**Lightning-triggering drone**

**Who needs it and why**
- Lightning researchers and owners of exposed sites want strikes to fall where and when they choose.
- An electric rotor drone lifts a conductive tether under a thundercloud, draws the strike, survives it and lands for the next flight.
- The buyer is an integrator who fits it to one customer's storm site, with its own winch, ground switch, radio and shelter.

**Goals and ratings**
- Working load: 5 kg, for tether weight, tension and drag up to 300 m.
- Gust pull from the tether: 150 N, up to 15° off vertical.
- Hover: 20 minutes with the tether slack.
- Strike: 100 kA peak and 2.5 MJ/Ω, level III of IEC 62305-1. The drone stays under control.
- The current of each strike is recorded on board.

**Size and mass**
- No more than 32 kg ready to fly, without tether.
- Stands ready in a shelter 2.1 m square and 2.2 m high.
- Travels in a space of 1.0 × 1.0 × 0.6 m. Long parts may travel loose.

**Environment and duty**
- Thunderstorm rain, gusts to 15 m/s, air up to 30 °C.
- Touchdown at 1 m/s on hard ground.

**What it must fit**
- The tether ends in an M8 ring terminal.
- The site's chargers serve 44.4 V lithium packs.
- The ground station uses 2.4 GHz and 920 MHz.

**Service**
- Energy is renewed between flights without tools.
- A damaged rotor unit can be changed on site.

**Volume and making**
- 10 a year.
- We have milling, turning, sheet and tube work, welding, polymer printing and electronics assembly, with suppliers of castings, forgings, mouldings, springs, rubber, coatings and standard parts.

---

**What tether and storm ask**

I budget 24.5 kg, but the materials I choose below bring the aircraft to about 28.1 kg, so I size lift and landing for that. Its weight is 276 N. A 150 N pull at 15° adds 145 N downward, so the rotors average (276 + 145)/4 = 105 N. The sideways part acts below the centre of gravity and takes the hardest-worked rotor to an estimated 111 N. I design each rotor mount for 200 N.

**Where the current goes**

The strike could run through the airframe, but then every joint and lead lies in its path. A separate cage keeps it outside. A round cage beyond the blade tips would be at least 2.26 m across and miss the shelter. I put the cage inside the rotors instead: eight conductors pass between neighbouring discs, 600 mm from the centre and about 45 mm clear of the tips. Four slanted rods reach out over the motors and a centre rod stands at 1.89 m, so the air terminals are well above the blades.

One rod may carry the whole strike, so rods are solid 6 mm aluminium: 2.5 MJ/Ω × 43 nΩ·m / ((28.3 mm²)² × 2.45 MJ/m³K) = 55 K. Shared evenly, each conductor takes an eighth of the current. A 6 × 1 mm pipe then warms by only 3 K, or 11 K at a quarter, and saves weight.

Phenolic tubes and nylon nodes hold the cage off the aircraft. The landing plate ends about 50 mm from the lower ring. One deliberate 15 mm spark gap lets the airframe take up the cage's potential away from the antennas.

The tether's pull and current part company. Pulling on the ring's lug, 213 mm off centre, would give 150 × 0.213 = 32 N m of standing moment. The pull therefore goes by an insulating leader to an eye on the thrust axis, and only a slack conducting tail is bolted to the lug.

**Twenty minutes on two packs**

Four 840 mm rotors sweep 2.2 m². Ideal hover power is 276^1.5 / √(2 × 1.2 × 2.2) = 2.0 kW, and with blade, motor and controller losses I allow 3.4 kW. Four 600 mm rotors would need 1.4 times as much and hover for only 14 minutes. Two 44.4 V, 16 Ah packs hold 1,421 Wh, and 80% of that gives 20 minutes.

Hover takes an estimated 2.9 N m per motor. Scaled by thrust, 111 N asks 4.7 N m against 5 rated, and 200 N asks 8.4 against 9.5 peak. A direct-drive outrunner does this without a gearbox to seal. Its shaft runs in two 6901 bearings, 34 mm apart between centres.

The hub teeters 7° each way, which relieves the shaft of gust bending. Each blade pulls with about 0.13 kg × 0.175 m × (440 rad/s)² = 4.4 kN. Its 8 mm shoulder screw, in double shear, sees 44 MPa, and about 270 MPa in bending.

**Four booms, one lock**

The booms must fold for transport. Four separate latches would mean four things to forget, so a ring on the deck drives all four booms through links, and one sprung pin locks it. A 44° turn of the ring folds them by 90°.

A motor's peak reaction of 9.5 N m, at the link's 50.5 mm lever, puts 188 N in a link. Neighbouring rotors turn opposite ways, so in steady hover these loads cancel in the ring. With two like rotors at peak and two idle, the pin sees about 235 N, or 12 MPa in shear.

At the hinge, 200 N × 0.438 m = 88 N m becomes 1.9 kN in each chassis plate. In the belly the screw's 8 mm shoulder bears on 1.3 mm of plate, which makes about 180 MPa of bearing pressure. In the deck, which a second plate doubles, it is under half as much. The 40 mm boom tube with its 1.2 mm wall sees about 30 MPa where it leaves the root's spigot.

**A dry bay between two plates**

The chassis is two 2 mm plates of 7075-T6, 44.4 mm apart. Carbon laminate would be lighter. Aluminium takes the tapped holes at the hinges and gives the antennas' surge arresters a conductor to discharge into.

Four nylon walls close the sides and carry shear. Each has six screws to the deck and six to the belly, and is bonded to its pillars and neighbours. Foam gaskets squeezed from 1.5 to 1 mm seal the edges, and a film closes the deck's windows. The lobes outside the bay's partitions are drained pockets.

**Leads that survive folding**

Two power leads and a signal lead run through each hinge. They are gripped at a gland and at a grommet in the boom, and lie slack between. A 90° fold winds about 23 mm onto a drum, at a radius of 14 to 15 mm. Each speed controller sits in the pod under its motor and sheds heat through a soft pad into the pod's floor.

**Landing without hitting the ring**

Four 55 N/mm rubber buffers stop 28.1 kg from 1 m/s in about 13 mm. The lowest metal on the drone, the head of the lug's M5 anchor screw, has 22 mm, and a hex head on the tether's M8 bolt would have about 20 mm. On one rail alone the stroke is about 19 mm by the same sum, though rubber stiffens when squeezed that far. Tilt then lowers the lug's eye, 63 mm outside the rail, by 4 mm more, and the bolt's head strikes.

**Making ten a year**

No mould pays at this volume.
- Plates and links are laser-cut, with working holes reamed in jigs.
- Boom roots, pods and hubs are milled, and motor parts, pins and spacers are turned.
- Walls and cage nodes are printed in PA12, which allows angled sockets and snap jaws without tooling.
- Booms and insulating tubes are sawn from stock.
- Conductors are bent in soft 6061-T4, all to a 15 mm radius.

I buy the stators and magnet rings, balanced blade pairs, packs, autopilot, radio, antennas and strike logger.

**Assembly and service**

The landing frame is built first, then the airframe with its booms, then ring, tray and propellers, then the cage, and the packs last. Hinge screws go in before the deck's screws, because they locate the plates. Cross bolts and screw clamps let the cage come down into rods, corner frames, booms and mast.

Packs slide in from the rear over a low stop, and are held by two straps; each has one plug. To change a boom, one draws its hinge screw and link screw and undoes its gland nut and its power and signal plugs, and at the rear right the dipole antenna's plug too.

**Check against the brief**

- Working load of 5 kg: met by calculation, as (276 + 49)/4 = 81 N asks 3.4 of 5 N m. Hover falls to about 16 minutes.
- Pull of 150 N: not shown, as 4.7 of 5 N m rests on an estimate. Torque must be measured; over 5, the motor must grow.
- Hover of 20 minutes: not shown, as 1,137 Wh / 3.4 kW = 20 minutes has no spare and rests on an allowance. If measured power is higher, the packs must grow.
- Strike: a rod reaches 30 + 55 = 85 °C, and its nylon holders melt at about 180 °C. Magnetic forces, clamp contacts and control through the strike are to be tested.
- Strike record: logger and probe fitted, range to be tested.
- Mass of 32 kg: met, at about 28.1 kg.
- Shelter: met, at 1.84 m square over the blades and 1.91 m high with tip caps.
- Transport: met, within a 0.9 m circle and 0.5 m high with the cage down and its parts loose.
- Rain, gusts and 30 °C: not shown. The bay needs a spray test; gust drag and the motors' heat must be worked out.
- Touchdown: clearance is met on four feet, at 13 of 20 mm. One rail alone misses it, at 23 of 20 mm: the feet must be stiffer or taller. An estimated 300 MPa in the landing plate, which yields at about 500, is to be tested.
- M8 terminal: met, with an 8.5 mm eye; its bolt comes with the tether and goes in from below, so that only the head stands under the lug.
- Chargers: met, with 44.4 V packs.
- Radio: antennas for both bands are fitted; the modem's own bands must still be specified.
- Packs without tools, and rotor unit on site: met.

These weak spots stay open. Aluminium and phenolic cost about 3.6 kg over budget. At 200 N a rotor needs about 4,090 rpm, close to the motor's no-load 4,440, so peak thrust may fall short on a low pack; it must be worked out at the lowest voltage, and may need a faster winding. There is no main fuse, because one that opens would drop the aircraft; a short is left to each pack's own protection circuit, which is still to be tested: it must cut a short, yet stay closed at all four motors' peak current.

design.py (build123d, millimetres) builds the pieces and their assembly, and ends with product, the parts list, where each made piece names the folder of its shop programs. Its other words: bodies: what moves as one, the first standing still; joins: how the copies of a body hold; joints: a tree, each at 0 in the pose drawn; stops: copies that meet at the end of a range; loops: pins that close a linkage; cables: drawn only; order: each copy with the way it comes from, and how far; show: about six seconds of the product at work; bends: pressed aside as the other moves; yearly: how many are made in a year; spec: the ratings, loads, sizes and flows of such a product; drives: what moves each axis; tools: tool points with their payload; balances: it walks, flies, swims or balances. Part 1 of 4:

FILE: design.py
import functools
import math

from build123d import *


# ---------------------------------------------------------------- layout
# Booms are counted anticlockwise from the front right. In a boom's frame x runs along the boom.
MOTOR_R, BOOM_SKEW = 707.5, 17
BOOM_ANGLE = BOOM_SKEW - 45
MOTOR_X = MOTOR_R * math.cos(math.radians(BOOM_SKEW))
BOOM_Y = -MOTOR_R * math.sin(math.radians(BOOM_SKEW))
BOOM_Z, BOOM, BOOM_R, BOOM_WALL = 270, 40, 10, 1.2
HINGE, FOLD = (240, -175), 90
ROTOR_POSE = (50, 150, 138, 79)
BLADE_POSE = ((0, -4), (0, -2), (7, -8), (-3, 3))
M3_CLEAR, M4_CLEAR, M5_CLEAR, M6_CLEAR = 3.4, 4.5, 5.5, 6.6
GLUE, FIT, LEAD_IN = 0.2, 0.04, 0.8  # a bond line and a sliding fit, on the diameter, and the chamfer that starts them
BORE_LEAD_IN = 0.3  # on the reamed holes of the shoulder screws

# ---------------------------------------------------------------- chassis
PLATE, DISC_R = 2, 228
LOBE = [(0, -DISC_R), (222, -DISC_R), (262, -190), (262, -160), (190, -125), (0, -125)]
LOBE_SLOTS = [(125, -205, 26), (148, -196, 42), (170, -184, 50), (192, -189, 52)]
BUSH_D, BUSH_L, BUSH_FLANGE_D, BUSH_FLANGE = 16, 12, 22, 2  # ISO 2795 flanged bush
PIN_D, HINGE_BOLT_D, HINGE_BOLT_L, END_PLAY = 12, 8, 50, 0.4  # a hollow pin on an ISO 7379 shoulder screw
HINGE_PLATE = [(212, -223), (220, -223), (257, -188), (257, -162), (230, -150), (212, -172)]
HINGE_PLATE_PCD, HINGE_PLATE_TAIL = 27, [(218, -214), (229, -203)]
GAP = BOOM + 2 * BUSH_FLANGE + END_PLAY
FLOOR_Z = BOOM_Z - GAP / 2
BELLY_Z, DECK_Z = FLOOR_Z - PLATE, FLOOR_Z + GAP + PLATE
WALL, WALL_R, BULKHEAD_X, BULKHEAD_Y, NOTCH_ANGLE = 2, DISC_R - 1, 212, -142, -34
PARTITION, WALL_SEAM, BULKHEAD_WAY, BULKHEAD_WAY_Y = (107, -177), -31.5, (44, 28), -188  # the partition parts the dry bay from the drained pocket in each lobe
WALL_FLANGE, WALL_FLANGE_T, GASKET_T, GASKET_GAP = 6, 1.5, 1.5, 1  # the gaskets are squeezed by a third
WALL_INSET, WALL_BOSS, WALL_CLEAR, INSERT_D, INSERT_L = 6.5, 10, 3.6, 4, 6
GLAND_Y, GLAND_D, GLAND_THREAD, GLAND_FLATS, GLAND_H = -203, 25, 9, 28, 14  # M25 x 1.5
PILLAR_D, PILLAR_TAP = 8, 11
WALL_PILLARS = [(-100, -196), (170, -220.5), (205, -150)]
SPAR_L, SPAR_H, SPAR_W, SPAR_T = 380, 40, 20, 2
SPAR_END, SPAR_WAYS, SPAR_WAY_D, GROMMET_LIP = 178, (-120, -60, 60, 120), 25, 1.2
POST_BOLT = 20  # half the side of the post's bolt square
SPAR_Y = POST_BOLT + SPAR_W / 2
POST_SPACER_D, POST_SPACER_L, STEM_WAY = 10, GAP - SPAR_T, 20
POWER_AT, POWER_SIZE, POWER_HOLES, POWER_LIFT = (0, 84), (150, 80), (142, 72), 6
CARRIER, CARRIER_T, CARRIER_SCREWS, CARRIER_WAY = (184, 96), 1.5, (170, 68), (154, 84)
HAND_HOLES, HAND_HOLE_D, FINGER_HOLES, FINGER_HOLE_D = [(x, y) for x in (139, -139) for y in (74, -74)], 76, [(0, 164), (0, -164)], 50
DRAINS, DRAIN_D, LINER, HOSE_D, HOSE_WALL, HOSE_SQUEEZE = [(-60, -190), (60, -190), (-70, 190), (70, 190)], 4, 0.25, 12, 2, 0.6
BOARD_T, BOARD_SPACER_D, BOARD_SPACER_L = 1.6, 6, POWER_LIFT + PLATE
POWER_TOP = FLOOR_Z + POWER_LIFT + BOARD_T
XT90, OUTLET_Y, INLET_Y, INLET_PITCH, INLET_D = (22, 21, 10.4), 20.5, 0, 13, 4.8  # on the power board
SIGNAL_AT, HARNESS_AT, XT90_PITCH, XT90_DEPTH = (70, 4.5), (30, -34), 10.9, 24.6  # on the power board
PILOT_AT, PILOT_SIZE, CUBE, RADIO_AT, RADIO_SIZE, FOAM = (20, -75), (90, 46, 30), 38, (55, -128), (60, 40, 16), 3
PILOT_JACK_Y, RADIO_JACK_Y, JACK_Z = 13, 10, 8
SOCKET_AT, SOCKET_BODY, SOCKET_SCREWS, SOCKET_FLANGE, BATTERY_LEAD = [(-45, 168), (45, 168)], (27, 14), 37, (46, 19), 6.5  # QS8 panel socket, 8 AWG leads

# ---------------------------------------------------------------- fold ring and links
RING_IN, RING_OUT, RING_T, RING_LIFT = 200, 220, 4, 4
RING_Z = DECK_Z + RING_LIFT
RING_PIN_R, LINK_L, LINK_T, LINK_W, LINK_EYE = 211, 200, 5, 10, 7
LINK_POST = (335, BOOM_Y)
LINK_Z = RING_Z + RING_T + 1
LINK_HOLE, PIVOT_BASE_D, LINK_POST_D = 7, 12, 16
SHOE_HALF, SHOE_IN, SHOE_LIP, SHOE_BOLT_R, SHOE_BOLT_ANGLE = 9, 180, 207, 189, 5
SHOE_H = RING_LIFT + RING_T + END_PLAY
RING_PLAY, SHOE_PILOT, SHOE_BORE, SHOE_R = 0.05, (6, 1.8), 4.2, 2  # the guides stand on spacers that are piloted in the deck
LOCK_R, LOCK_PIN, LOCK_STROKE, TAB_IN = 186, 5, 5, 174
LOCK_SLOT = (6.6, LOCK_PIN + 0.1)  # long toward the centre, so that only the ring's angle decides whether the pin drops
OVERTRAVEL = 0.1  # degrees from each lock position to its stop, where the pin's chamfer still finds the slot


def polar(r, angle):
    return r * math.cos(math.radians(angle)), r * math.sin(math.radians(angle))


def ring_pin_angle(fold):
    """Where a link's inner pin stands, in its boom's frame, with the boom folded so far."""
    post = Vector(HINGE) + (Vector(LINK_POST) - Vector(HINGE)).rotate(Axis.Z, fold)
    spread = math.acos((post.length**2 + RING_PIN_R**2 - LINK_L**2) / (2 * post.length * RING_PIN_R))
    return math.degrees(math.atan2(post.Y, post.X) + spread)


RING_PIN = polar(RING_PIN_R, ring_pin_angle(0))
RING_TURN = ring_pin_angle(FOLD) - ring_pin_angle(0)
LINK_ANGLE = math.degrees(math.atan2(LINK_POST[1] - RING_PIN[1], LINK_POST[0] - RING_PIN[0]))
TAB_FROM, TAB_TO = -135 + SHOE_HALF + OVERTRAVEL, -45 - SHOE_HALF - RING_TURN - OVERTRAVEL
LOCK_ANGLE = (TAB_FROM + TAB_TO) / 2
LOCK_AT = polar(LOCK_R, LOCK_ANGLE)
SHOE_BOLTS = [polar(SHOE_BOLT_R, 45 + 90 * k + s * SHOE_BOLT_ANGLE) for k in range(4) for s in (-1, 1)]
RIM_PILLARS = [tuple(Vector(p).rotate(Axis.Z, BOOM_ANGLE + 90 * k))[:2] for k in range(4) for p in WALL_PILLARS]
HINGES = [tuple(Vector(HINGE).rotate(Axis.Z, BOOM_ANGLE + 90 * k))[:2] for k in range(4)]

# ---------------------------------------------------------------- batteries and antennas
TRAY_Z, TRAY_SIZE = DECK_Z + SHOE_H, (332, 232)
BATTERY, BATTERY_GAP, BATTERY_R, BATTERY_CAP, BATTERY_SEAM = (145, 210, 78), 22, 5, 8, 0.8
BATTERY_X, BATTERY_Z = (BATTERY[0] + BATTERY_GAP) / 2, TRAY_Z + PLATE
MAT = 1
STOP, STOP_TONGUE, STOP_SCREWS, STOP_PLAY = (240, 8, 9), 20, (-100, -35, 35, 100), 0.5
STOP_Y = BATTERY[1] / 2 + STOP_PLAY + STOP[1] / 2
STRAP_Y, STRAP_W, STRAP_T = 68, 25, 1.2
STRAP_X = BATTERY_X + BATTERY[0] / 2
TRAY_WINDOW, TRAY_WINDOWS = (50, 52, 8), (62, 64, 2, 3)
GNSS_AT, GNSS_STALK, GNSS_HELIX, WHIP_AT, WHIP_L = (170, -46), 94, (26, 54), (-174, 44), 118
DIPOLE_AT, DIPOLE_TILT, DIPOLE_D = (262, BOOM_Y - 36, BOOM_Z), (-18, -25, 0), 9
DIPOLE_WAY, ARRESTER_D, ARRESTER_L, ARRESTER_BARREL = (182, 42), 12, 16, 11
SMA_D, SMA_PITCH, SMA_WAY, SMA_JACK, SMA_GRIP, SMA_FLATS, SMA_NUT = 6.35, 25.4 / 36, 6.5, 7, 5, 8, 2  # SMA, 1/4-36 UNS
SMA_COUPLING, SMA_CUBE, SMA_FERRULE = 8, 7, (4.4, 10)

# ---------------------------------------------------------------- boom and pod
ROOT_X, TUBE_X, TUBE_END, SPIGOT_L = 224, 345, 738, 40
ROOT_BORE, ROOT_BORE_DROP = 30, 1  # the bore lies low, for the threads above it
ROOT_ROOM, ROOT_ROOM_L, SPIGOT_ROOM, FORK_W, FORK_FLOOR = 37, 100, (34, 14), 20, 22
THROAT_X, THROAT_FLOOR, DRUM_D, DRUM_FLANGE_D, DRUM_FLANGE = 255, 14, 24, 34, 1.5  # the leads wind onto a drum on the hinge's axis as the boom folds
LEAD_LEVELS, GROMMET_LEVELS = (-5, 0.5, 5), (-8, 0, 8)  # red, black and grey lead, above the boom's axis
LUG_R, LUG_SLANT, LUG_BLEND = 22, 55, 20
ROOT_SCREW_X = TUBE_X + SPIGOT_L / 2
POD_X, POD_L, POD_W, POD_H, POD_R, POD_BASE, POD_WALL, POD_TOP = 659, 162, 70, 35, 6, 5, 2, 3
POD_Z = BOOM_Z + BOOM / 2
POD_SCREWS = (150, 58)
POD_CHAMFER, SHAFT_WAY, COUNTERSINK = 1.5, 22, 11.2  # countersink for ISO 10642 M5
POD_PAD, POD_PAD_TAIL, POD_PAD_FLARE, POD_PAD_BLEND = 1, 16, 14, 25
DOWEL_D, DOWEL_L, DOWEL_SEAT, DOWELS = 4, 20, 3.98, [(-75, 21), (75, 21)]  # they guide the cover for 15 mm, and the phase plugs meet their sockets in the last 10
POD_BOLTS, POD_WAY_X, POD_WAY = (-37, 13, 63), -62, (28, 16)  # from the pod's middle
NUT_BAR = (116, 12, 6)
ESC_SIZE, ESC_LIFT, ESC_LAND, ESC_LAND_X = (128, 64), 3, (30, 54), 36
ESC_HOLES = [(x, y) for x in (-60, 13, 60) for y in (-28, 28)]  # four of them close round the thermal pad
ESC_PAD, ESC_GAP = 1.5, 1.2  # the thermal pad is squeezed by a fifth
LEDGE_PLAY, LEDGE_CHAMFER, WELL_END, WELL_W, BAY_X, BAY, SUMP_W, SUMP_FLOOR, POD_DRAIN = 0.1, 0.4, 77, 44, -23.5, (63, 62), 23, 2, 2.5
ESC_Z = POD_Z + POD_BASE + ESC_LIFT
ESC_INLET_X, ESC_INLET_Y, ESC_PLUG = -57, 4.5, (-52, 14)
POWER_LEAD, SIGNAL_LEAD, LIGHT_LEAD, SIGNAL_WAY, LIGHT_WAY, POD_GROMMET = 4.5, 2.5, 2.2, (-70, 0), (-68, -4.5), 3
BOOM_LEADS = (POWER_LEAD, POWER_LEAD, SIGNAL_LEAD)
BULLET, BULLET_D, BULLET_L, BULLET_CUP = 4, 5.5, 14, (4.6, 6)  # 4 mm bullet connector
CAP_L, LENS = 3, (30, 30, 5)

# ---------------------------------------------------------------- motor (heights from the pod's top)
MOTOR_Z = POD_Z + POD_H
BASE_D, BASE_T, STEP_D, STEP_H, TOWER_D, TOWER_H = 104, 2.5, 58, 11, 36, 40
MOTOR_PCD, SHAFT_D, BEARING_D, BEARING_W, BEARING_RACE = 48, 12, 24, 6, 15.8  # bearing 6901
BEARING_LIP, COLLAR_D, BEARING_SEAT = 21, 15, BEARING_D - 0.01  # K7 seat
JOURNAL_D, PRELOAD_H = SHAFT_D - 0.02, 0.7  # the ground journal slides through both bearings, which a wave spring preloads while the retaining compound sets
STATOR_D, STACK_Z, STACK, STATOR_HUB, SLOTS, POLES = 100, 16, 20, 6, 36, 42
PHASE_HOLES = [polar(42, a) for a in (-25, 0, 25)]
PHASE_BLOCK_R, PHASE_BLOCK_HALF, SHROUD_D, SHROUD_BORE, SHROUD_L = 48, 33, 9, 6.3, 21
SHROUD_WAY = SHROUD_D + 2 * GLUE  # the shrouds place the motor on the pod's cover, over the controller's sockets
STATOR_YOKE, STATOR_HUB_R, TOWER_ROOM, TOWER_LIP = 38, 35, 30, 2
AIR_INLETS, AIR_INLET_D = [polar(41, side * a) for side in (-1, 1) for a in (60, 90, 120)], 16
BELL_D, BELL_Z, BELL_H, BELL_TOP, MAGNET_D, MAGNET_Z, MAGNET_H = 112, 5, 44, 2, 108, 14, 24
BELL_SEAM, VENT_Z, VENT_D, VENTS = 34, 37.5, 4, 24
FLANGE_D, FLANGE_T, PROP_PCD, CLIP_D, CLIP_T, SHAFT_BORE = 40, 4.5, 30, 9, 1.1, (6, 42)  # clip DIN 6799
YOKE_Z = BELL_Z + BELL_H

# ---------------------------------------------------------------- teetering hub and blades (heights from the teeter pin)
TEETER_Z, TEETER, TEETER_PIN, TEETER_PIN_L = 408, 7, 6, 30
TEETER_BUSH_D, TEETER_BUSH_L, TEETER_FLANGE_D, TEETER_FLANGE = 8, 7, 12, 1  # ISO 3547 flanged bush
YOKE_FOOT, YOKE_SIDE, NECK, NECK_R, NECK_TOP, YOKE_PILOT = 4, 30, (16, 14), 2, 7, 3
YOKE_PIN = TEETER_Z - MOTOR_Z - YOKE_Z
HUB_SIZE, HUB_BOSS, HUB_LOW, EAR_LOW, EAR_T, EAR_R, HUB_TOP = (52, 32), (32, 32), -16, -7.7, 4, 13, 11
HUB_WINDOW, WINDOW_R, WINDOW_CHAMFER, HUB_SCREWS, HUB_TAP, HUB_CAP_T = (26, NECK[1] + 2 * TEETER_FLANGE + 0.2), 3.1, 0.5, (34, 20), 7, 3
FLUTE_X, FLUTE_R, FLUTE_DEPTH, CAP_WINDOW_X, CAP_WINDOW_D = 9, 7, 1, 29, 7
BUFFER = (12, 9.5, 3)
PIVOT_X, PIVOT_D, BLADE_ROOT_T, BLADE_ROOT_R, BLADE_NECK, SHIM = 42, 8, 12, 15, 16, 1
BLADE_BUSH_D, BLADE_EYE = 12, 12.1  # ISO 2795 bush, which spreads the pull of 4.4 kN at 4200 rpm: 62 MPa at the eye, in a nylon that bears 170 when wet
SHOULDER_L, PIVOT_WASHER = 25, 1.6  # the nut seats on the shoulder, and a wave washer sets the blade's friction
BLADE_Z = EAR_LOW + EAR_T + SHIM + BLADE_ROOT_T / 2
WAVE_Z = BLADE_Z + BLADE_ROOT_T / 2 + SHIM  # the wave washer is squeezed by 1.3, five times what its stack scatters
# radius, leading edge, chord, thickness, trailing edge's thickness, blade angle
BLADE_ROWS = [(56, 15, 30, 11, 7, 0), (72, 17, 38, 10.5, 4, 6), (95, 19, 60, 9.5, 1.6, 15), (125, 20, 78, 8.5, 1, 17), (170, 20, 74, 7, 1, 13.5),
              (240, 18, 61, 5.5, 1, 10), (320, 15, 46, 4.2, 1, 8), (380, 13, 36, 3.2, 1, 7), (420, 11, 29, 2.6, 1, 6)]

# ---------------------------------------------------------------- landing frame and logger
FOOT_D, FOOT_H, FOOT_Y, FOOT_WAY = 25, 30, 175, 13  # buffers, which keep ring and tether bolt off the ground in a landing at 1 m/s
RAIL_X, RAIL_L, RAIL_W, RAIL_H, RAIL_WALL = 150, 430, 25, 30, 3
RAIL_R, RAIL_BAR, BEARER_D, BEARER_WALL = 4.5, (72, 16, 5), 20, 4
RAIL_Z = FOOT_H + RAIL_H / 2
RAIL_WINDOWS, RAIL_WINDOW_D = (-120, -20, 20, 120), 16
CROSS_D, CROSS_WALL, CROSS_Y, CROSS_L, BEARER_Y = 15, 1.5, 195, 540, 55
BEARER_L = 2 * RAIL_X + RAIL_W
SKID_SIZE, SKID_T, SKID_BOLT_X = (260, 130), 4, 100
EYE_D, EYE_WIRE, EYE_DROP, EYE_COLLAR, EYE_THREAD = 16, 6, 17, (17, 5), 13  # eye bolt M6
SKID_Z = RAIL_Z + BEARER_D / 2
POST_D, POST_WALL, POST_FLANGE_D, POST_FLANGE_T, POST_HUB_D, POST_HUB_H, POST_SEAT, POST_SCREW_Z = 30, 4, 70, 6, 38, 24, 3, 15
POST_Z = SKID_Z + SKID_T
POST_L = BELLY_Z - POST_Z - 2 * POST_SEAT
BOOT, BOOT_H, BOOT_WALL, BOOT_CHAMFER = 75, 42, 1.6, 6
HUB_KEY_ANGLE, HUB_KEY_DROP = 45, 6.5  # the screw that clocks the lower hub on the post
CASE, CASE_Y, CASE_WALL, CASE_BOLT_Y = (320, 96, 116), -120, 2, 30
CASE_Z = FOOT_H + RAIL_H
CASE_SCREWS = (CASE[0] - 10, CASE[1] - 10)
PROBE_AT, PROBE_D, PROBE_L = (-180, -28), 26, 125
LOGGER, PORT_AT, PORT_D, PORT_L = (130, 70, 35), (110, 25), 12, 14

# ---------------------------------------------------------------- lightning cage
PIPE_D, PIPE_WALL, BEND_R = 6, 1, 15
SLEEVE_L, SLEEVE_D, SLEEVE_PITCH = 24, 10, 8.5
STAY_D, STAY_WALL, MAST_D, MAST_WALL, SOCKET_D = 10, 1.5, 12, 2, 16
CAGE_R, UPPER_Z, LOWER_Z, CAGE_BOOM_FROM, CAGE_BOOM_TO = 600, 441, 210, 22, 588
CROWN_Z, CROWN_HALF, CROWN_STUB, CROWN_SEAT = 845, 85, 72, 10
EARTH_Z, EARTH_HALF = 30, (182, 290)
CROWN_Y, SHOULDER, KNEE, EARTH_Y = 62, (38, 465), (60, 175), 75
CROWN_SLEEVE_Y, ROD_SLEEVE_Y, EARTH_SLEEVE_Y = 26, 55, 40
TIE_X, TIE_LEG, TIE_SLEEVE = 470, 42, 28
APEX_Z, ROD_LEAN, ROD_OFFSET, ROD_END = 391, 42, 9.5, 1585
SUPPORT_FROM, SUPPORT_L, HUB_REACH, COUPLER_L, COUPLER_WEB, CLIP_AT, CLIP_L = 53, 495, 125, 96, 4, (815, 1035), 14
COUPLER_AT = SUPPORT_FROM + SUPPORT_L + COUPLER_WEB / 2
MAST_Z, MAST_SOCKET = APEX_Z, 108
CROSS_WAY, CROSS_GRIP, SUPPORT_PIN, CAGE_BOOM_PIN, MAST_PIN, ROD_PIN = 3.2, 15, 33, 26, 98, 10  # M3 cross bolts, so far from the ends of supports, cage booms, mast and centre rod
PINCH_X, PINCH_HEAD, PINCH_THREAD, PINCH_SLIT = -ROD_OFFSET - 7, 3, 7, 0.8
MAST_BOLTS, MAST_FOOT_T, STEM_D, STEM_BORE = [(0, -22), (0, 22)], 6, 19.6, 9
CENTRE_FROM, CENTRE_TO, CENTRE_SLEEVE_Z = CROWN_Z + 25, 1890, 995
TIP_D, TIP_L, TIP_NECK, TIP_BORE = 24, 46, 10, 26
SNAP_MOUTH, SNAP_ROOT, SNAP_TIP, SNAP_W = 4.6, 12, 5.5, 10
SEAM = 1  # a ring's seam lies in a sleeve or in the lug
CORE_D, CORE_L, TAP_CORE_L = PIPE_D - 2 * PIPE_WALL - 0.1, 28, 50
HORN_X, HORN_FOOT, HORN_TOP, HORN_THREAD, SPARK_GAP = 120, SKID_Z - 8, 88, 21, 15

UP = (Align.CENTER, Align.CENTER, Align.MIN)
DOWN = (Align.CENTER, Align.CENTER, Align.MAX)


# ================================================================ shared sketches and features
def half_section(*points):
    """Half of a round piece's section, as (radius, height), to revolve about Z."""
    with BuildSketch(Plane.XZ, mode=Mode.PRIVATE) as section:
        Polygon(*points, align=None)
    return section.sketch


def sector(r_in, r_out, start, end):
    middle = (start + end) / 2
    with BuildSketch(mode=Mode.PRIVATE) as shape:
        with BuildLine():
            ThreePointArc(polar(r_in, start), polar(r_in, middle), polar(r_in, end))
            Line(polar(r_in, end), polar(r_out, end))
            ThreePointArc(polar(r_out, end), polar(r_out, middle), polar(r_out, start))
            Line(polar(r_out, start), polar(r_in, start))
        make_face()
    return shape.sketch


def window(r_in, r_out, angle, span, web=12):
    """A lightening window that fills a sector, less the webs beside it."""
    half = [r * math.tan(math.radians(span / 2)) - web / 2 for r in (r_in, r_out)]
    with BuildSketch(mode=Mode.PRIVATE) as shape:
        Polygon((r_in, -half[0]), (r_out, -half[1]), (r_out, half[1]), (r_in, half[0]), align=None)
        fillet(shape.vertices(), 5)
    return shape.sketch.rotate(Axis.Z, angle)


def corners(size):
    return [(sx * size[0] / 2, sy * size[1] / 2) for sx, sy in ((1, 1), (-1, 1), (-1, -1), (1, -1))]


def bolt_circle(d, start=45):
    return [polar(d / 2, start + 90 * k) for k in range(4)]


POST_BOLTS = corners((2 * POST_BOLT, 2 * POST_BOLT))
SPAR_BOLTS = corners((2 * SPAR_END, 2 * POST_BOLT))
SKID_BOLTS = corners((2 * SKID_BOLT_X, 2 * BEARER_Y))
POWER_BOLTS, CARRIER_BOLTS = ([(POWER_AT[0] + x, POWER_AT[1] + y) for x, y in corners(size)] for size in (POWER_HOLES, CARRIER_SCREWS))
SOCKET_BOLTS = [(x + s * SOCKET_SCREWS / 2, y) for x, y in SOCKET_AT for s in (-1, 1)]
CASE_BOLTS = corners((2 * RAIL_X, 2 * CASE_BOLT_Y))
LOCK_ANGLES = [LOCK_ANGLE, LOCK_ANGLE + RING_TURN]
LOCK_HOLES = [polar(LOCK_R, angle) for angle in LOCK_ANGLES]
HINGE_PLATE_SCREWS = [(HINGE[0] + x, HINGE[1] + y) for x, y in bolt_circle(HINGE_PLATE_PCD)] + HINGE_PLATE_TAIL
HINGE_TAPS = [tuple(Vector(p).rotate(Axis.Z, BOOM_ANGLE + 90 * k))[:2] for k in range(4) for p in HINGE_PLATE_SCREWS]
STOP_BOLTS = [(s * x, s * STOP_Y) for s in (1, -1) for x in STOP_SCREWS]
RING_PINS = [polar(RING_PIN_R, ring_pin_angle(0) + BOOM_ANGLE + 90 * k) for k in range(4)]
NOTCH = polar(WALL_R, NOTCH_ANGLE)
LOBE_RUN, BAY_RUN = [(BULKHEAD_X, -WALL_R), (BULKHEAD_X, BULKHEAD_Y)], [(PARTITION[0], -WALL_R), PARTITION]
PARTITION_ANGLE = math.degrees(math.atan2(NOTCH[1] - PARTITION[1], NOTCH[0] - PARTITION[0]))
BAY_SCREWS = [polar(WALL_R - WALL_INSET, -103), *((x, WALL_INSET - WALL_R) for x in (-6, 36, 78)), tuple(Vector(PARTITION) + Vector(36, WALL_INSET).rotate(Axis.Z, PARTITION_ANGLE))[:2]]
WALL_SCREWS = [*BAY_SCREWS, (BULKHEAD_X - WALL_INSET, WALL_INSET - WALL_R)]


def tube(d, wall, length):
    with BuildPart() as part:
        with BuildSketch():
            Circle(d / 2)
            Circle(d / 2 - wall, mode=Mode.SUBTRACT)
        extrude(amount=length)
    return part.part


def block(size, radius):
    with BuildPart() as part:
        with BuildSketch():
            RectangleRounded(size[0], size[1], radius)
        extrude(amount=size[2])
    return part.part


# ================================================================ chassis
def chassis_sketch():
    with BuildSketch(mode=Mode.PRIVATE) as plate:
        Circle(DISC_R)
        with PolarLocations(0, 4, BOOM_ANGLE):
            Polygon(*LOBE, align=None)
        fillet(plate.vertices().filter_by(lambda v: Vector(v).length > DISC_R + 10), 16)
        for x, y, length in LOBE_SLOTS:
            with PolarLocations(0, 4, BOOM_ANGLE), Locations((x, y)):
                SlotOverall(length, 13, rotation=90, mode=Mode.SUBTRACT)
        with Locations(RIM_PILLARS + SHOE_BOLTS):
            Circle(M4_CLEAR / 2, mode=Mode.SUBTRACT)
        with PolarLocations(0, 4, BOOM_ANGLE), Locations(WALL_SCREWS):
            Circle(WALL_CLEAR / 2, mode=Mode.SUBTRACT)
        with Locations(POST_BOLTS):
            Circle(M5_CLEAR / 2, mode=Mode.SUBTRACT)
        Circle(STEM_WAY / 2, mode=Mode.SUBTRACT)
    return plate.sketch


def make_top_plate():
    with BuildPart() as part:
        with BuildSketch():
            add(chassis_sketch())
            for angle in range(0, 360, 45):  # under the battery tray
                add(window(42, 116, angle, 45), mode=Mode.SUBTRACT)
            for angle in (-157.5, -135, -112.5, -90, -67.5, -45, 0, 22.5, 45, 135, 180):
                add(window(130, 174, angle, 22.5), mode=Mode.SUBTRACT)
            with Locations(SOCKET_AT):
                RectangleRounded(SOCKET_BODY[0] + 0.6, SOCKET_BODY[1] + 0.6, 2, mode=Mode.SUBTRACT)
            with Locations(SOCKET_BOLTS):
                Circle(M3_CLEAR / 2, mode=Mode.SUBTRACT)
            for angle in LOCK_ANGLES:
                with Locations(polar(LOCK_R, angle)):
                    SlotOverall(*LOCK_SLOT, rotation=angle, mode=Mode.SUBTRACT)
            with Locations(SHOE_BOLTS):
                Circle(SHOE_PILOT[0] / 2, mode=Mode.SUBTRACT)
            with Locations(HINGE_TAPS):
                Circle(3 / 2, mode=Mode.SUBTRACT)
            with Locations(GNSS_AT, WHIP_AT):
                Circle(SMA_WAY / 2, mode=Mode.SUBTRACT)
        extrude(amount=PLATE)
        with Locations([(*p, PLATE) for p in HINGES]):
            CounterSinkHole(HINGE_BOLT_D / 2, HINGE_BOLT_D / 2 + BORE_LEAD_IN, counter_sink_angle=90)
    return part.part


def wall_plan(run, inset=0):
    """What the four side walls enclose, so far inside their outer face, where each takes this run at its lobe."""
    with BuildSketch(mode=Mode.PRIVATE) as plan:
        with BuildLine():
            for k in range(4):
                *straight, end = (Vector(p).rotate(Axis.Z, 90 * k) for p in ((0, -WALL_R), *run, NOTCH, (WALL_R, 0)))
                Polyline(*straight)
                RadiusArc(straight[-1], end, -WALL_R)
        make_face()
        if inset:
            offset(amount=-inset)
    return plan.sketch


def wall_band(run, width):
    with BuildSketch(mode=Mode.PRIVATE) as band:
        add(wall_plan(run))
        add(wall_plan(run, width), mode=Mode.SUBTRACT)
    return band.sketch


def seal_sketch():
    """The sealing face round the bay, with an eye at each screw and pillar that stands in it."""
    with BuildSketch(mode=Mode.PRIVATE) as seal:
        add(wall_band(BAY_RUN, WALL_FLANGE))
        with PolarLocations(0, 4), Locations(BAY_SCREWS + WALL_PILLARS[:1]):
            Circle(PILLAR_D / 2 + WALL)
    return seal.sketch


def make_wall_gasket():
    with BuildPart() as part:
        with BuildSketch():
            add(seal_sketch())
            with PolarLocations(0, 4), Locations(BAY_SCREWS + WALL_PILLARS[:1]):
                Circle(PILLAR_D / 2 + GLUE, mode=Mode.SUBTRACT)
        extrude(amount=GASKET_T)
    return part.part


def make_deck_liner():  # self-adhesive film under the deck, which shuts its windows against rain
    with BuildPart() as part:
        with BuildSketch():
            add(wall_plan(BAY_RUN, 2 * WALL_INSET + 1), rotation=BOOM_ANGLE)
            for places, d in ((SHOE_BOLTS, PILLAR_D), (LOCK_HOLES, HOSE_D), (POST_BOLTS, POST_SPACER_D), ([(0, 0)], STEM_WAY), ([GNSS_AT, WHIP_AT], ARRESTER_D)):
                with Locations(places):
                    Circle(d / 2 + 0.5, mode=Mode.SUBTRACT)
            with Locations(SOCKET_AT):
                RectangleRounded(SOCKET_FLANGE[0] + 1, SOCKET_FLANGE[1] + 1, 4, mode=Mode.SUBTRACT)
        extrude(amount=LINER)
    return part.part


def make_drain_hose():  # presses on the deck under a lock slot, and leads its rain out through the belly
    return tube(HOSE_D, HOSE_WALL, PLATE + GAP + HOSE_SQUEEZE)


def make_hinge_plate():
    with BuildPart() as part:
        with BuildSketch() as plan:
            Polygon(*HINGE_PLATE, align=None)
            fillet(plan.vertices().filter_by(lambda v: v.Y > HINGE_PLATE[0][1]), 12)
            fillet(plan.vertices().group_by(Axis.Y)[0], 3)
            with Locations(HINGE_PLATE_SCREWS):
                Circle(M3_CLEAR / 2, mode=Mode.SUBTRACT)
        extrude(amount=PLATE)
        with Locations((*HINGE, PLATE)):
            CounterSinkHole(HINGE_BOLT_D / 2, HINGE_BOLT_D / 2 + BORE_LEAD_IN, counter_sink_angle=90)
    return part.part


def make_bottom_plate():
    with BuildPart() as part:
        with BuildSketch():
            add(chassis_sketch())
            with Locations(POWER_AT):  # the power board goes in and out here
                RectangleRounded(*CARRIER_WAY, 4, mode=Mode.SUBTRACT)
            with Locations(HAND_HOLES):  # to the plugs, sockets, autopilot and radio
                Circle(HAND_HOLE_D / 2, mode=Mode.SUBTRACT)
            with Locations(FINGER_HOLES):
                Circle(FINGER_HOLE_D / 2, mode=Mode.SUBTRACT)
            with Locations(LOCK_HOLES):
                Circle((HOSE_D + GLUE) / 2, mode=Mode.SUBTRACT)
            with Locations(DRAINS):
                Circle(DRAIN_D / 2, mode=Mode.SUBTRACT)
            with Locations(DIPOLE_WAY):
                Circle(SMA_WAY / 2, mode=Mode.SUBTRACT)
            with Locations(SPAR_BOLTS + CARRIER_BOLTS):
                Circle(M4_CLEAR / 2, mode=Mode.SUBTRACT)
        extrude(amount=PLATE)
        with Locations([(*p, PLATE) for p in HINGES]):
            CounterSinkHole(HINGE_BOLT_D / 2, HINGE_BOLT_D / 2 + BORE_LEAD_IN, counter_sink_angle=90)
    return part.part


def make_board_carrier():  # shuts the belly under the power board, and lets the board out
    with BuildPart() as part:
        with BuildSketch():
            RectangleRounded(*CARRIER, 6)
            with Locations(corners(CARRIER_SCREWS)):
                Circle(M4_CLEAR / 2, mode=Mode.SUBTRACT)
            with Locations(corners(POWER_HOLES)):
                Circle(M3_CLEAR / 2, mode=Mode.SUBTRACT)
        extrude(amount=CARRIER_T)
    return part.part


def make_blanking_plug(d):  # shuts a hand or finger hole
    r, skin = d / 2, 1.5
    with BuildPart() as part:
        revolve(half_section((0, -skin), (r + 2, -skin), (r + 3, 0), (r, 0), (r, PLATE), (r + 1.2, PLATE), (r - 0.5, PLATE + 2.5), (r - 3, PLATE + 2.5), (r - 3, 0), (0, 0)))
    return part.part


WALL_TAPS = [Pos(*p, z) * Rot(turn, 0, 0) for z, turn in ((GAP, 0), (0, 180)) for p in WALL_SCREWS]


def make_side_wall():  # the chassis' shear web: screwed to deck and belly, and bonded round its pillars and to its neighbours, which seals the seams
    with BuildPart() as part:
        with BuildSketch():
            add(wall_band(LOBE_RUN, WALL))
            add(wall_band(BAY_RUN, WALL))
            with Locations(WALL_PILLARS):
                Circle(PILLAR_D / 2 + WALL)
        extrude(amount=GAP)
        with Locations(WALL_TAPS):
            Cylinder(WALL_BOSS / 2, WALL_BOSS, align=DOWN)
        with BuildSketch(Plane.XY.offset(GASKET_GAP), Plane.XY.offset(GAP - GASKET_GAP - WALL_FLANGE_T)):  # seats of the gaskets
            add(seal_sketch())
        extrude(amount=WALL_FLANGE_T)
        with BuildSketch(Plane.XY, Plane.XY.offset(GAP - GASKET_GAP)):  # the screws' bosses stand through the gaskets and bear on the plates
            add(wall_plan(BAY_RUN, -GLUE))
            with Locations(BAY_SCREWS):
                Circle(PILLAR_D / 2, mode=Mode.SUBTRACT)
        extrude(amount=GASKET_GAP, mode=Mode.SUBTRACT)
        with BuildSketch():  # a quarter of the rim, less the bond line to the next wall
            add(sector(100, 400, WALL_SEAM - 90 + math.degrees(GLUE / 2 / WALL_R), WALL_SEAM))
        extrude(amount=GAP, mode=Mode.INTERSECT)
        with Locations(WALL_PILLARS):
            Hole(PILLAR_D / 2 + GLUE)
        with Locations(WALL_TAPS):
            Hole(INSERT_D / 2, INSERT_L + 2)
        with Locations(Plane.YZ.offset(PARTITION[0])), Locations((GLAND_Y, GAP / 2)):
            Hole(GLAND_D / 2 + GLUE, WALL)
        with BuildSketch(Plane.YZ.offset(BULKHEAD_X)):  # the way of the boom's cables
            with Locations((BULKHEAD_WAY_Y, GAP / 2)):
                RectangleRounded(*BULKHEAD_WAY, 8)
        extrude(amount=-WALL, mode=Mode.SUBTRACT)
    return part.part


def make_wall_insert():
    with BuildPart() as part:
        Cylinder(INSERT_D / 2, INSERT_L, align=DOWN)
        Hole(3 / 2)
    return part.part


def make_cable_gland():  # seals and grips a boom's three leads; it is split, so that their plugs need pass only its hole and nut
    with BuildPart() as part:
        with BuildSketch():
            RegularPolygon(GLAND_FLATS / 2, 6, major_radius=False)
        extrude(amount=GLAND_H)
        Cylinder(GLAND_D / 2, GLAND_THREAD, align=DOWN)
        for level, d in zip(LEAD_LEVELS, BOOM_LEADS):
            with Locations((0, level)):
                Hole(d / 2)
    return part.part


def make_pillar():
    with BuildPart() as part:
        Cylinder(PILLAR_D / 2, GAP, align=UP)
        chamfer(part.edges().filter_by(GeomType.CIRCLE), 0.3)
        with Locations(Plane.XY.offset(GAP), Plane.YX):
            Hole(4 / 2, PILLAR_TAP)
    return part.part


def make_hinge_pin():  # clamped between the plates by one screw; with that drawn, the boom slides out sideways
    r, bore = (PIN_D - FIT) / 2, (HINGE_BOLT_D + FIT / 2) / 2
    with BuildPart() as part:
        revolve(half_section((bore, BORE_LEAD_IN), (bore + BORE_LEAD_IN, 0), (r - 0.3, 0), (r, 0.3), (r, GAP - 0.3), (r - 0.3, GAP), (bore + BORE_LEAD_IN, GAP), (bore, GAP - BORE_LEAD_IN)))
    return part.part


def make_spar():
    with BuildPart() as part:
        with BuildSketch(Plane.YZ):
            Polygon((0, 0), (SPAR_W, 0), (SPAR_W, SPAR_T), (SPAR_T, SPAR_T), (SPAR_T, SPAR_H), (0, SPAR_H), align=None)
        extrude(amount=SPAR_L / 2, both=True)
        with Locations([(s * POST_BOLT, SPAR_W / 2, SPAR_T) for s in (-1, 1)]):
            Hole(M5_CLEAR / 2, SPAR_T)
        with Locations([(s * SPAR_END, SPAR_W / 2, SPAR_T) for s in (-1, 1)]):
            Hole(M4_CLEAR / 2, SPAR_T)
        with Locations(Plane.XZ), Locations([(x, GAP / 2) for x in SPAR_WAYS]):
            Hole(SPAR_WAY_D / 2, SPAR_T)
    return part.part


def make_fold_ring():
    with BuildPart() as part:
        with BuildSketch():
            Circle(RING_OUT)
            Circle(RING_IN, mode=Mode.SUBTRACT)
            add(sector(TAB_IN, RING_IN + 1, TAB_FROM, TAB_TO))  # meets a guide at each end of the fold
            with Locations(RING_PINS):
                Circle(4 / 2, mode=Mode.SUBTRACT)
            with Locations(LOCK_AT):
                Circle(8 / 2, mode=Mode.SUBTRACT)
        extrude(amount=RING_T)
    return part.part


def make_ring_guide():
    with BuildPart() as part:
        with BuildSketch() as plan:
            add(sector(SHOE_IN, RING_IN - RING_PLAY, -SHOE_HALF, SHOE_HALF))
            fillet(plan.vertices().group_by(Axis.X)[-1], SHOE_R)
        extrude(amount=SHOE_H)
        extrude(sector(SHOE_IN, SHOE_LIP, -SHOE_HALF, SHOE_HALF), RING_LIFT - 0.2, dir=(0, 0, 1))
        with Locations([(*polar(SHOE_BOLT_R, s * SHOE_BOLT_ANGLE), SHOE_H) for s in (-1, 1)]):
            Hole((PILLAR_D + FIT) / 2)
    return part.part


def make_tray_spacer():
    r, bore, pilot, low = PILLAR_D / 2, SHOE_BORE / 2, (SHOE_PILOT[0] - FIT / 2) / 2, -SHOE_PILOT[1]
    with BuildPart() as part:
        revolve(half_section((bore, low), (pilot - 0.3, low), (pilot, low + 0.3), (pilot, 0), (r, 0), (r, SHOE_H - 0.3), (r - 0.3, SHOE_H), (bore, SHOE_H)))
    return part.part


def make_post_spacer():  # ties deck and belly together over the post
    return tube(POST_SPACER_D, (POST_SPACER_D - M5_CLEAR) / 2, POST_SPACER_L)


def make_tray_block():  # carries the middle of the battery tray
    with BuildPart() as part:
        with BuildSketch():
            Circle(38)
            Circle(STEM_WAY / 2 + 0.2, mode=Mode.SUBTRACT)
            with Locations(POST_BOLTS + MAST_BOLTS):
                Circle(5.4, mode=Mode.SUBTRACT)
        extrude(amount=SHOE_H)
    return part.part


def make_fold_link():
    with BuildPart() as part:
        with BuildSketch() as plan:
            Rectangle(LINK_L, LINK_W, align=(Align.MIN, Align.CENTER))
            with Locations((0, 0), (LINK_L, 0)):
                Circle(LINK_EYE)
            fillet(plan.vertices().filter_by(lambda v: abs(abs(v.Y) - LINK_W / 2) < 0.01), 10)
            with Locations((0, 0), (LINK_L, 0)):
                Circle(LINK_HOLE / 2, mode=Mode.SUBTRACT)
        extrude(amount=LINK_T)
    return part.part


def link_pivot(d, height):
    r, top = (LINK_HOLE - FIT) / 2, height + LINK_T + END_PLAY
    with BuildPart() as part:
        revolve(half_section((M4_CLEAR / 2, 0), (d / 2, 0), (d / 2, height), (r, height), (r, top - 0.3), (r - 0.3, top), (M4_CLEAR / 2, top)))
    return part.part


def make_ring_pivot():
    return link_pivot(PIVOT_BASE_D, LINK_Z - RING_Z - RING_T)


def make_link_post():
    return link_pivot(LINK_POST_D, LINK_Z - POD_Z)


def make_lock_body():
    with BuildPart() as part:
        Cylinder(4, RING_T + 3, align=DOWN)
        with BuildSketch():
            RegularPolygon(6, 6, major_radius=False)
        extrude(amount=12)
        Cylinder(LOCK_PIN / 2 + 0.03, 40, mode=Mode.SUBTRACT)
        with Locations((0, 0, 2)):
            Cylinder(4.05, LOCK_STROKE + 2, align=UP, mode=Mode.SUBTRACT)
    return part.part


def make_lock_pin():  # its spring is inside the bought plunger
    r, tip = LOCK_PIN / 2, -RING_T - 3 - LOCK_STROKE
    with BuildPart() as part:
        revolve(half_section((0, tip), (r - 0.5, tip), (r, tip + 0.5), (r, 2), (4, 2), (4, 4), (r, 4), (r, 12), (6, 12), (6, 17), (10.5, 20), (10.5, 24), (9, 26), (0, 26)))
    return part.part


def make_battery_tray():
    with BuildPart() as part:
        with BuildSketch() as plan:
            Rectangle(*TRAY_SIZE)
            for angle in (45, -45):
                Rectangle(2 * RING_OUT, 52, rotation=angle)
            Circle(RING_IN + 3, mode=Mode.INTERSECT)
            with Locations(GNSS_AT):
                Circle(8.5, mode=Mode.SUBTRACT)
            with Locations(SHOE_BOLTS):
                Circle(M4_CLEAR / 2, mode=Mode.SUBTRACT)
            with Locations(MAST_BOLTS):
                Circle(M4_CLEAR / 2, mode=Mode.SUBTRACT)
            with Locations(STOP_BOLTS):
                Circle(M3_CLEAR / 2, mode=Mode.SUBTRACT)
            Circle(STEM_WAY / 2, mode=Mode.SUBTRACT)
            with Locations(corners((2 * STRAP_X + STRAP_T, 2 * STRAP_Y))):
                RectangleRounded(4, STRAP_W + 3, 1, mode=Mode.SUBTRACT)
            with Locations((-BATTERY_X, 0), (BATTERY_X, 0)), GridLocations(*TRAY_WINDOWS):
                RectangleRounded(*TRAY_WINDOW, mode=Mode.SUBTRACT)
        extrude(amount=PLATE)
    return part.part


def make_battery_stop():  # the straps hold the packs down between two of these, and its tongue keeps them apart
    with BuildPart() as part:
        with BuildSketch():
            RectangleRounded(STOP[0], STOP[1], 2)
            with Locations((0, -STOP_TONGUE / 2)):
                RectangleRounded(BATTERY_GAP - 2 * STOP_PLAY, STOP_TONGUE + STOP[1] / 2, 3)
        extrude(amount=STOP[2])
        chamfer(part.edges().group_by(Axis.Z)[-1], LEAD_IN)
        with Locations([(x, 0, STOP[2]) for x in STOP_SCREWS]):
            Hole(2.3 / 2)
    return part.part


def make_battery_mat():
    with BuildPart() as part:
        with BuildSketch():
            RectangleRounded(BATTERY[0] - 1, BATTERY[1] - 1, BATTERY_R)
            with GridLocations(*TRAY_WINDOWS):
                RectangleRounded(TRAY_WINDOW[0] - 2, TRAY_WINDOW[1] - 2, TRAY_WINDOW[2], mode=Mode.SUBTRACT)
        extrude(amount=MAT)
    return part.part


def make_battery():
    with BuildPart() as part:
        Box(*BATTERY, align=UP)
        fillet(part.edges(), BATTERY_R)
        with BuildSketch(*(Plane.XZ.offset(side * (BATTERY[1] / 2 - BATTERY_CAP)) for side in (-1, 1))):  # seams of the end caps
            with Locations((0, BATTERY[2] / 2)):
                Rectangle(BATTERY[0] + 2, BATTERY[2] + 2)
                RectangleRounded(BATTERY[0] - BATTERY_SEAM, BATTERY[2] - BATTERY_SEAM, BATTERY_R, mode=Mode.SUBTRACT)
        extrude(amount=BATTERY_SEAM / 2, both=True, mode=Mode.SUBTRACT)
    return part.part


def make_battery_strap():
    top, low = PLATE + MAT + BATTERY[2], 0
    with BuildPart() as part:
        with BuildSketch(Plane.XZ):
            for out, mode in ((STRAP_T, Mode.ADD), (0, Mode.SUBTRACT)):
                with BuildSketch(mode=Mode.PRIVATE) as loop:
                    with Locations((0, (top + low) / 2)):
                        Rectangle(2 * (STRAP_X + out), top - low + 2 * out)
                    fillet(loop.vertices().group_by(Axis.Y)[-1], BATTERY_R + out)
                add(loop.sketch, mode=mode)
        extrude(amount=STRAP_W / 2, both=True)
        with Locations((STRAP_X + STRAP_T, 0, 28)):  # buckle
            Box(4, STRAP_W + 6, 18, align=(Align.MIN, Align.CENTER, Align.CENTER))
    return part.part


def make_battery_socket():  # fitted from below on sealant, so that it comes out with the power board
    with BuildPart() as part:
        with BuildSketch(Plane.XY.offset(-PLATE)):
            RectangleRounded(*SOCKET_FLANGE, 4)
            with GridLocations(SOCKET_SCREWS, 0, 2, 1):
                Circle(3 / 2, mode=Mode.SUBTRACT)
        extrude(amount=-4)
        with BuildSketch(Plane.XY.offset(3)):
            RectangleRounded(*SOCKET_BODY, 2)
        extrude(amount=-18)
        with Locations((0, 0, 3)):
            Box(SOCKET_BODY[0] - 3, SOCKET_BODY[1] - 3, 10, align=DOWN, mode=Mode.SUBTRACT)
    return part.part


def make_battery_plug():
    with BuildPart() as part:
        with BuildSketch():
            RectangleRounded(*SOCKET_BODY, 2)
        extrude(amount=22)
        Box(SOCKET_BODY[0] - 3 + FIT, SOCKET_BODY[1] - 3, 9.5, align=DOWN)
    return part.part


def make_boom_socket():
    with BuildPart() as part:
        Box(*XT90, align=(Align.MAX, Align.CENTER, Align.MIN))
        with Locations((0, 0, XT90[2] / 2)):
            Box(7.5, XT90[1] - 2, XT90[2] - 2, align=(Align.MAX, Align.CENTER, Align.CENTER), mode=Mode.SUBTRACT)
    return part.part


def make_boom_plug():
    with BuildPart() as part:
        Box(*XT90, align=(Align.MIN, Align.CENTER, Align.MIN))
        with Locations((0, 0, XT90[2] / 2)):
            Box(7, XT90[1] - 2 + FIT, XT90[2] - 2, align=(Align.MAX, Align.CENTER, Align.CENTER))
    return part.part


def circuit_board(size, holes, *wire_holes):
    with BuildPart() as part:
        with BuildSketch():
            RectangleRounded(*size, 3)
            with Locations(holes):
                Circle(3.2 / 2, mode=Mode.SUBTRACT)
            for d, places in wire_holes:
                with Locations(places):
                    Circle(d / 2, mode=Mode.SUBTRACT)
        extrude(amount=BOARD_T)
    return part.part


def make_power_board():
    inlets = [(x + side * INLET_PITCH / 2, INLET_Y) for x, _ in SOCKET_AT for side in (-1, 1)]
    outlets = [(x, y + side * XT90_PITCH / 2) for x, y in corners((POWER_SIZE[0] - 2 * XT90_DEPTH, 2 * OUTLET_Y)) for side in (-1, 1)]
    return circuit_board(POWER_SIZE, corners(POWER_HOLES), (INLET_D, inlets), (3.8, outlets))

def make_controller_board():
    inlets = [(ESC_INLET_X, side * ESC_INLET_Y) for side in (-1, 1)]
    return circuit_board(ESC_SIZE, ESC_HOLES, (4.4, inlets), (3.75, [(MOTOR_X - POD_X + x, y) for x, y in PHASE_HOLES]))


def make_board_spacer():
    return tube(BOARD_SPACER_D, (BOARD_SPACER_D - M3_CLEAR) / 2, BOARD_SPACER_L)


PILOT_JACK = Pos(PILOT_SIZE[0] / 2, PILOT_JACK_Y, JACK_Z) * Rot(0, 90, 0)
RADIO_JACKS = [Rot(0, 0, turn) * Pos(RADIO_SIZE[0] / 2, RADIO_JACK_Y, JACK_Z) * Rot(0, 90, 0) for turn in (180, 0)]


def make_autopilot():
    with BuildPart() as part:
        with BuildSketch():
            RectangleRounded(PILOT_SIZE[0], PILOT_SIZE[1], 4)
        extrude(amount=PILOT_SIZE[2] / 2)
        with BuildSketch():
            RectangleRounded(CUBE, CUBE, 3)
        extrude(amount=PILOT_SIZE[2])
        with Locations(PILOT_JACK):
            Cylinder(SMA_D / 2, SMA_JACK, align=UP)
    return part.part


def make_radio():
    with BuildPart() as part:
        with BuildSketch():
            RectangleRounded(RADIO_SIZE[0], RADIO_SIZE[1], 3)
        extrude(amount=RADIO_SIZE[2])
        with Locations(RADIO_JACKS):
            Cylinder(SMA_D / 2, SMA_JACK, align=UP)
    return part.part


def make_foam_pad():
    return block((RADIO_SIZE[0], RADIO_SIZE[1], FOAM), 3)


def make_arrester():  # leads an antenna's line through a plate, sealed, and a surge on it into that plate
    with BuildPart() as part:
        Cylinder(SMA_D / 2, ARRESTER_BARREL, align=UP)
        Cylinder(ARRESTER_D / 2, ARRESTER_L, align=DOWN)
        Cylinder(SMA_D / 2, ARRESTER_L + SMA_JACK, align=DOWN)
    return part.part


ELBOW_OUTLET = Pos(0, 0, SMA_COUPLING + SMA_CUBE / 2) * Rot(0, 90, 0)


def make_coax_plug(elbow=False):
    with BuildPart() as part:
        with BuildSketch():
            RegularPolygon(SMA_FLATS / 2, 6, major_radius=False)
        extrude(amount=SMA_COUPLING)
        Cylinder(SMA_D / 2, SMA_GRIP + 0.5, align=UP, mode=Mode.SUBTRACT)
        with Locations(ELBOW_OUTLET if elbow else Pos(0, 0, SMA_COUPLING)):
            Cylinder(SMA_FERRULE[0] / 2, SMA_FERRULE[1], align=UP)
            if elbow:
                Box(SMA_CUBE, SMA_CUBE, SMA_CUBE)
    return part.part


ANTENNA_THREAD = (SMA_NUT + 0.5, ARRESTER_BARREL - PLATE + 0.5)
ANTENNA_SOCKET = [(0, ANTENNA_THREAD[1]), (SMA_D / 2, ANTENNA_THREAD[1]), (SMA_D / 2, ANTENNA_THREAD[0]), (5, ANTENNA_THREAD[0]), (5, 0)]  # an SMA plug in a skirt that seats on the deck


def make_gnss_antenna():  # its stalk lifts the helix above the batteries
    r, top = GNSS_HELIX[0] / 2, GNSS_STALK + GNSS_HELIX[1]
    with BuildPart() as part:
        revolve(half_section(*ANTENNA_SOCKET, (7, 0), (7, 14), (5, 16), (5, GNSS_STALK - 4), (r, GNSS_STALK), (r, top), (0, top)))
        fillet(part.edges().filter_by(GeomType.CIRCLE).sort_by(Axis.Z)[-1], 5)
    return part.part


def make_whip_antenna():
    with BuildPart() as part:
        revolve(half_section(*ANTENNA_SOCKET, (6, 0), (6, 34), (5, 36), (4, WHIP_L), (0, WHIP_L)))
        fillet(part.edges().filter_by(GeomType.CIRCLE).sort_by(Axis.Z)[-1], 3)
    return part.part


def make_dipole_antenna():
    with BuildPart() as part:
        with Locations((0, 0, -30)):
            Cylinder(DIPOLE_D / 2, 276)
        fillet(part.edges().filter_by(GeomType.CIRCLE), 3)
    return part.part


def make_antenna_clip():
    reach = BOOM_Y - BOOM / 2 - DIPOLE_AT[1]
    with BuildPart() as part:
        with Locations((0, reach, 0)):
            Box(30, 3, 18, align=(Align.CENTER, Align.MAX, Align.CENTER))
            Box(10, reach, 10, align=(Align.CENTER, Align.MAX, Align.CENTER))
        Cylinder(DIPOLE_D / 2 + 2.5, 20, rotation=DIPOLE_TILT)
        Cylinder((DIPOLE_D + GLUE) / 2, 40, rotation=DIPOLE_TILT, mode=Mode.SUBTRACT)
    return part.part


# ================================================================ boom
def root_flank():
    """The boom root's inner flank in plan, about the boom's axis: along the hinge lug, down its slant, then along the boom."""
    lug, side = HINGE[1] - BOOM_Y + LUG_R, BOOM / 2
    crest = HINGE[0] + LUG_R * math.tan(math.radians(LUG_SLANT / 2))
    return [(ROOT_X - TUBE_X, lug), (crest - TUBE_X, lug), (crest + (lug - side) / math.tan(math.radians(LUG_SLANT)) - TUBE_X, side), (0, side)]


ROOT_HINGE = (HINGE[0] - TUBE_X, HINGE[1] - BOOM_Y)
SPIGOT, SPIGOT_R = BOOM - 2 * BOOM_WALL - GLUE, BOOM_R - BOOM_WALL - GLUE / 2


def root_sketch():
    flank = root_flank()
    with BuildSketch(mode=Mode.PRIVATE) as plan:
        Polygon((ROOT_X - TUBE_X, -BOOM / 2), (0, -BOOM / 2), *flank[::-1], align=None)
        fillet(plan.vertices().sort_by_distance(flank[1])[0], LUG_R)
        fillet(plan.vertices().sort_by_distance(flank[2])[0], LUG_BLEND)
    return plan.sketch


def make_boom_root():
    with BuildPart() as part:
        extrude(root_sketch(), BOOM / 2, both=True)
        fillet([e for e in part.edges() if abs(e.center().Z) > BOOM / 2 - 0.01 and ROOT_X - TUBE_X + 0.01 < e.center().X < -0.01], BOOM_R)
        with BuildSketch(Plane.YZ):
            RectangleRounded(SPIGOT, SPIGOT, SPIGOT_R)
        extrude(amount=SPIGOT_L)
        chamfer(part.edges().group_by(Axis.X)[-1], LEAD_IN)
        with Locations(Plane.YZ.offset(SPIGOT_L)), Locations((0, -ROOT_BORE_DROP)):
            Hole(ROOT_BORE / 2)
        with Locations(Plane.ZY.offset(TUBE_X - ROOT_X)):
            Hole(ROOT_ROOM / 2, ROOT_ROOM_L)
        with Locations(Plane.YZ.offset(SPIGOT_L)):
            Hole(SPIGOT_ROOM[0] / 2, SPIGOT_ROOM[1])
        with Locations((0, FORK_FLOOR, 0)):  # parts the lug into two ears
            Box(2 * TUBE_X, BOOM, FORK_W, align=(Align.CENTER, Align.MIN, Align.CENTER), mode=Mode.SUBTRACT)
        with BuildSketch(Plane.XZ.offset(-THROAT_FLOOR)):  # opens the fork into the bore, for the leads and their drum
            SlotCenterPoint((ROOT_X - TUBE_X, 0), (THROAT_X - TUBE_X, 0), FORK_W)
        extrude(amount=THROAT_FLOOR - FORK_FLOOR, mode=Mode.SUBTRACT)
        with Locations(ROOT_HINGE), Locations(Plane.XY.offset(BOOM / 2), Plane.YX.offset(BOOM / 2)):
            CounterSinkHole(BUSH_D / 2, BUSH_D / 2 + 0.4, BOOM / 2, counter_sink_angle=90)
        with Locations((LINK_POST[0] - TUBE_X, 0, 0), (ROOT_SCREW_X - TUBE_X, 0, 0)):
            Cylinder(4 / 2, BOOM, align=UP, mode=Mode.SUBTRACT)
    return part.part


def make_lead_drum():  # keeps the leads off the ears, at a radius of over three diameters
    bore, r, flange, half = PIN_D / 2 + 0.3, DRUM_D / 2, DRUM_FLANGE_D / 2, (FORK_W - GLUE) / 2
    side = [(r - WALL, half - DRUM_FLANGE), (bore, half - DRUM_FLANGE), (bore, half), (flange, half), (flange, half - 1), (r, half - DRUM_FLANGE)]
    with BuildPart() as part:
        revolve(half_section(*side, *[(x, -z) for x, z in side[::-1]]))
    return part.part


def make_root_grommet():  # grips the leads in the root, and shuts the boom
    with BuildPart() as part:
        Cylinder((ROOT_ROOM - GLUE) / 2, POD_GROMMET, align=UP)
        for level, d in zip(GROMMET_LEVELS, BOOM_LEADS):
            with Locations((0, level)):
                Hole(d / 2)
    return part.part


def make_hinge_bush():
    with BuildPart() as part:
        revolve(half_section((PIN_D / 2, BUSH_FLANGE - BUSH_L), (BUSH_D / 2 - 0.4, BUSH_FLANGE - BUSH_L), (BUSH_D / 2, BUSH_FLANGE - BUSH_L + 0.4), (BUSH_D / 2, 0), (BUSH_FLANGE_D / 2, 0), (BUSH_FLANGE_D / 2, BUSH_FLANGE), (PIN_D / 2, BUSH_FLANGE)))
    return part.part


def make_boom():
    with BuildPart() as part:
        with BuildSketch(Plane.YZ):
            RectangleRounded(BOOM, BOOM, BOOM_R)
            RectangleRounded(BOOM - 2 * BOOM_WALL, BOOM - 2 * BOOM_WALL, BOOM_R - BOOM_WALL, mode=Mode.SUBTRACT)
        extrude(amount=TUBE_END - TUBE_X)
        with BuildSketch():
            with Locations((ROOT_SCREW_X - TUBE_X, 0)):
                Circle(M4_CLEAR / 2)
            with Locations([(POD_X - TUBE_X + x, 0) for x in POD_BOLTS]):
                Circle(M5_CLEAR / 2)
            with Locations((POD_X - TUBE_X + POD_WAY_X, 0)):
                SlotOverall(*POD_WAY)
        extrude(amount=BOOM, mode=Mode.SUBTRACT)
    return part.part


def make_nut_bar():
    with BuildPart() as part:
        Box(*NUT_BAR, align=DOWN)
        with Locations([(x - POD_BOLTS[1], 0) for x in POD_BOLTS]):
            Hole(5 / 2)
    return part.part


POD_SUMPS = [(BAY_X, side * (BAY[1] - SUMP_W) / 2) for side in (-1, 1)]
POD_DRAINS = [(BAY_X, side * (BOOM / 2 + 6)) for side in (-1, 1)]


def pod_wells():
    """The room under the controller, on each side of the land that takes the MOSFETs' heat."""
    with BuildSketch(mode=Mode.PRIVATE) as wells:
        Rectangle(2 * WELL_END, WELL_W)
        with Locations((BAY_X, 0)):
            Rectangle(*BAY)
        with Locations((ESC_LAND_X, 0)):
            Rectangle(*ESC_LAND, mode=Mode.SUBTRACT)
        with Locations(DOWELS):
            Rectangle(13, 13, mode=Mode.SUBTRACT)
        fillet(wells.vertices(), 3)
    return wells.sketch


def make_pod_base():
    ledge = ESC_LIFT - ESC_GAP
    with BuildPart() as part:
        with BuildSketch():
            RectangleRounded(POD_L, POD_W, POD_R)
        extrude(amount=POD_BASE)
        with BuildSketch(Plane.XY.offset(POD_BASE)):  # a ledge, which locates the cover and keeps water from creeping in under its sealed rim
            add(pod_room())
            offset(amount=-LEDGE_PLAY)
        extrude(amount=ledge)
        chamfer(part.edges().group_by(Axis.Z)[-1], LEDGE_CHAMFER)
        with BuildSketch(Plane.XY.offset(POD_BASE)):
            add(pod_wells())
        extrude(amount=ledge, mode=Mode.SUBTRACT)
        with BuildSketch(Plane.XY.offset(SUMP_FLOOR)):
            with Locations(POD_SUMPS):
                RectangleRounded(BAY[0], SUMP_W, 3)
        extrude(amount=POD_BASE, mode=Mode.SUBTRACT)
        with BuildSketch(Plane.XY.offset(POD_BASE)):  # bosses of the controller
            with Locations(ESC_HOLES):
                Circle(3.2)
        extrude(amount=ESC_LIFT)
        with BuildSketch():
            with Locations((POD_WAY_X, 0)):
                SlotOverall(*POD_WAY)
            with Locations(POD_DRAINS):
                Circle(POD_DRAIN / 2)
        extrude(amount=POD_BASE, mode=Mode.SUBTRACT)
        with Locations([(x, y, POD_BASE + ESC_LIFT) for x, y in ESC_HOLES]):
            Hole(3 / 2)
        with Locations([(x, y, POD_BASE) for x, y in corners(POD_SCREWS)]):
            Hole(4 / 2)
        with Locations([(x, 0, POD_BASE) for x in POD_BOLTS]):
            CounterSinkHole(M5_CLEAR / 2, COUNTERSINK / 2, counter_sink_angle=90)
        with Locations(DOWELS):
            Hole(DOWEL_SEAT / 2)
    return part.part
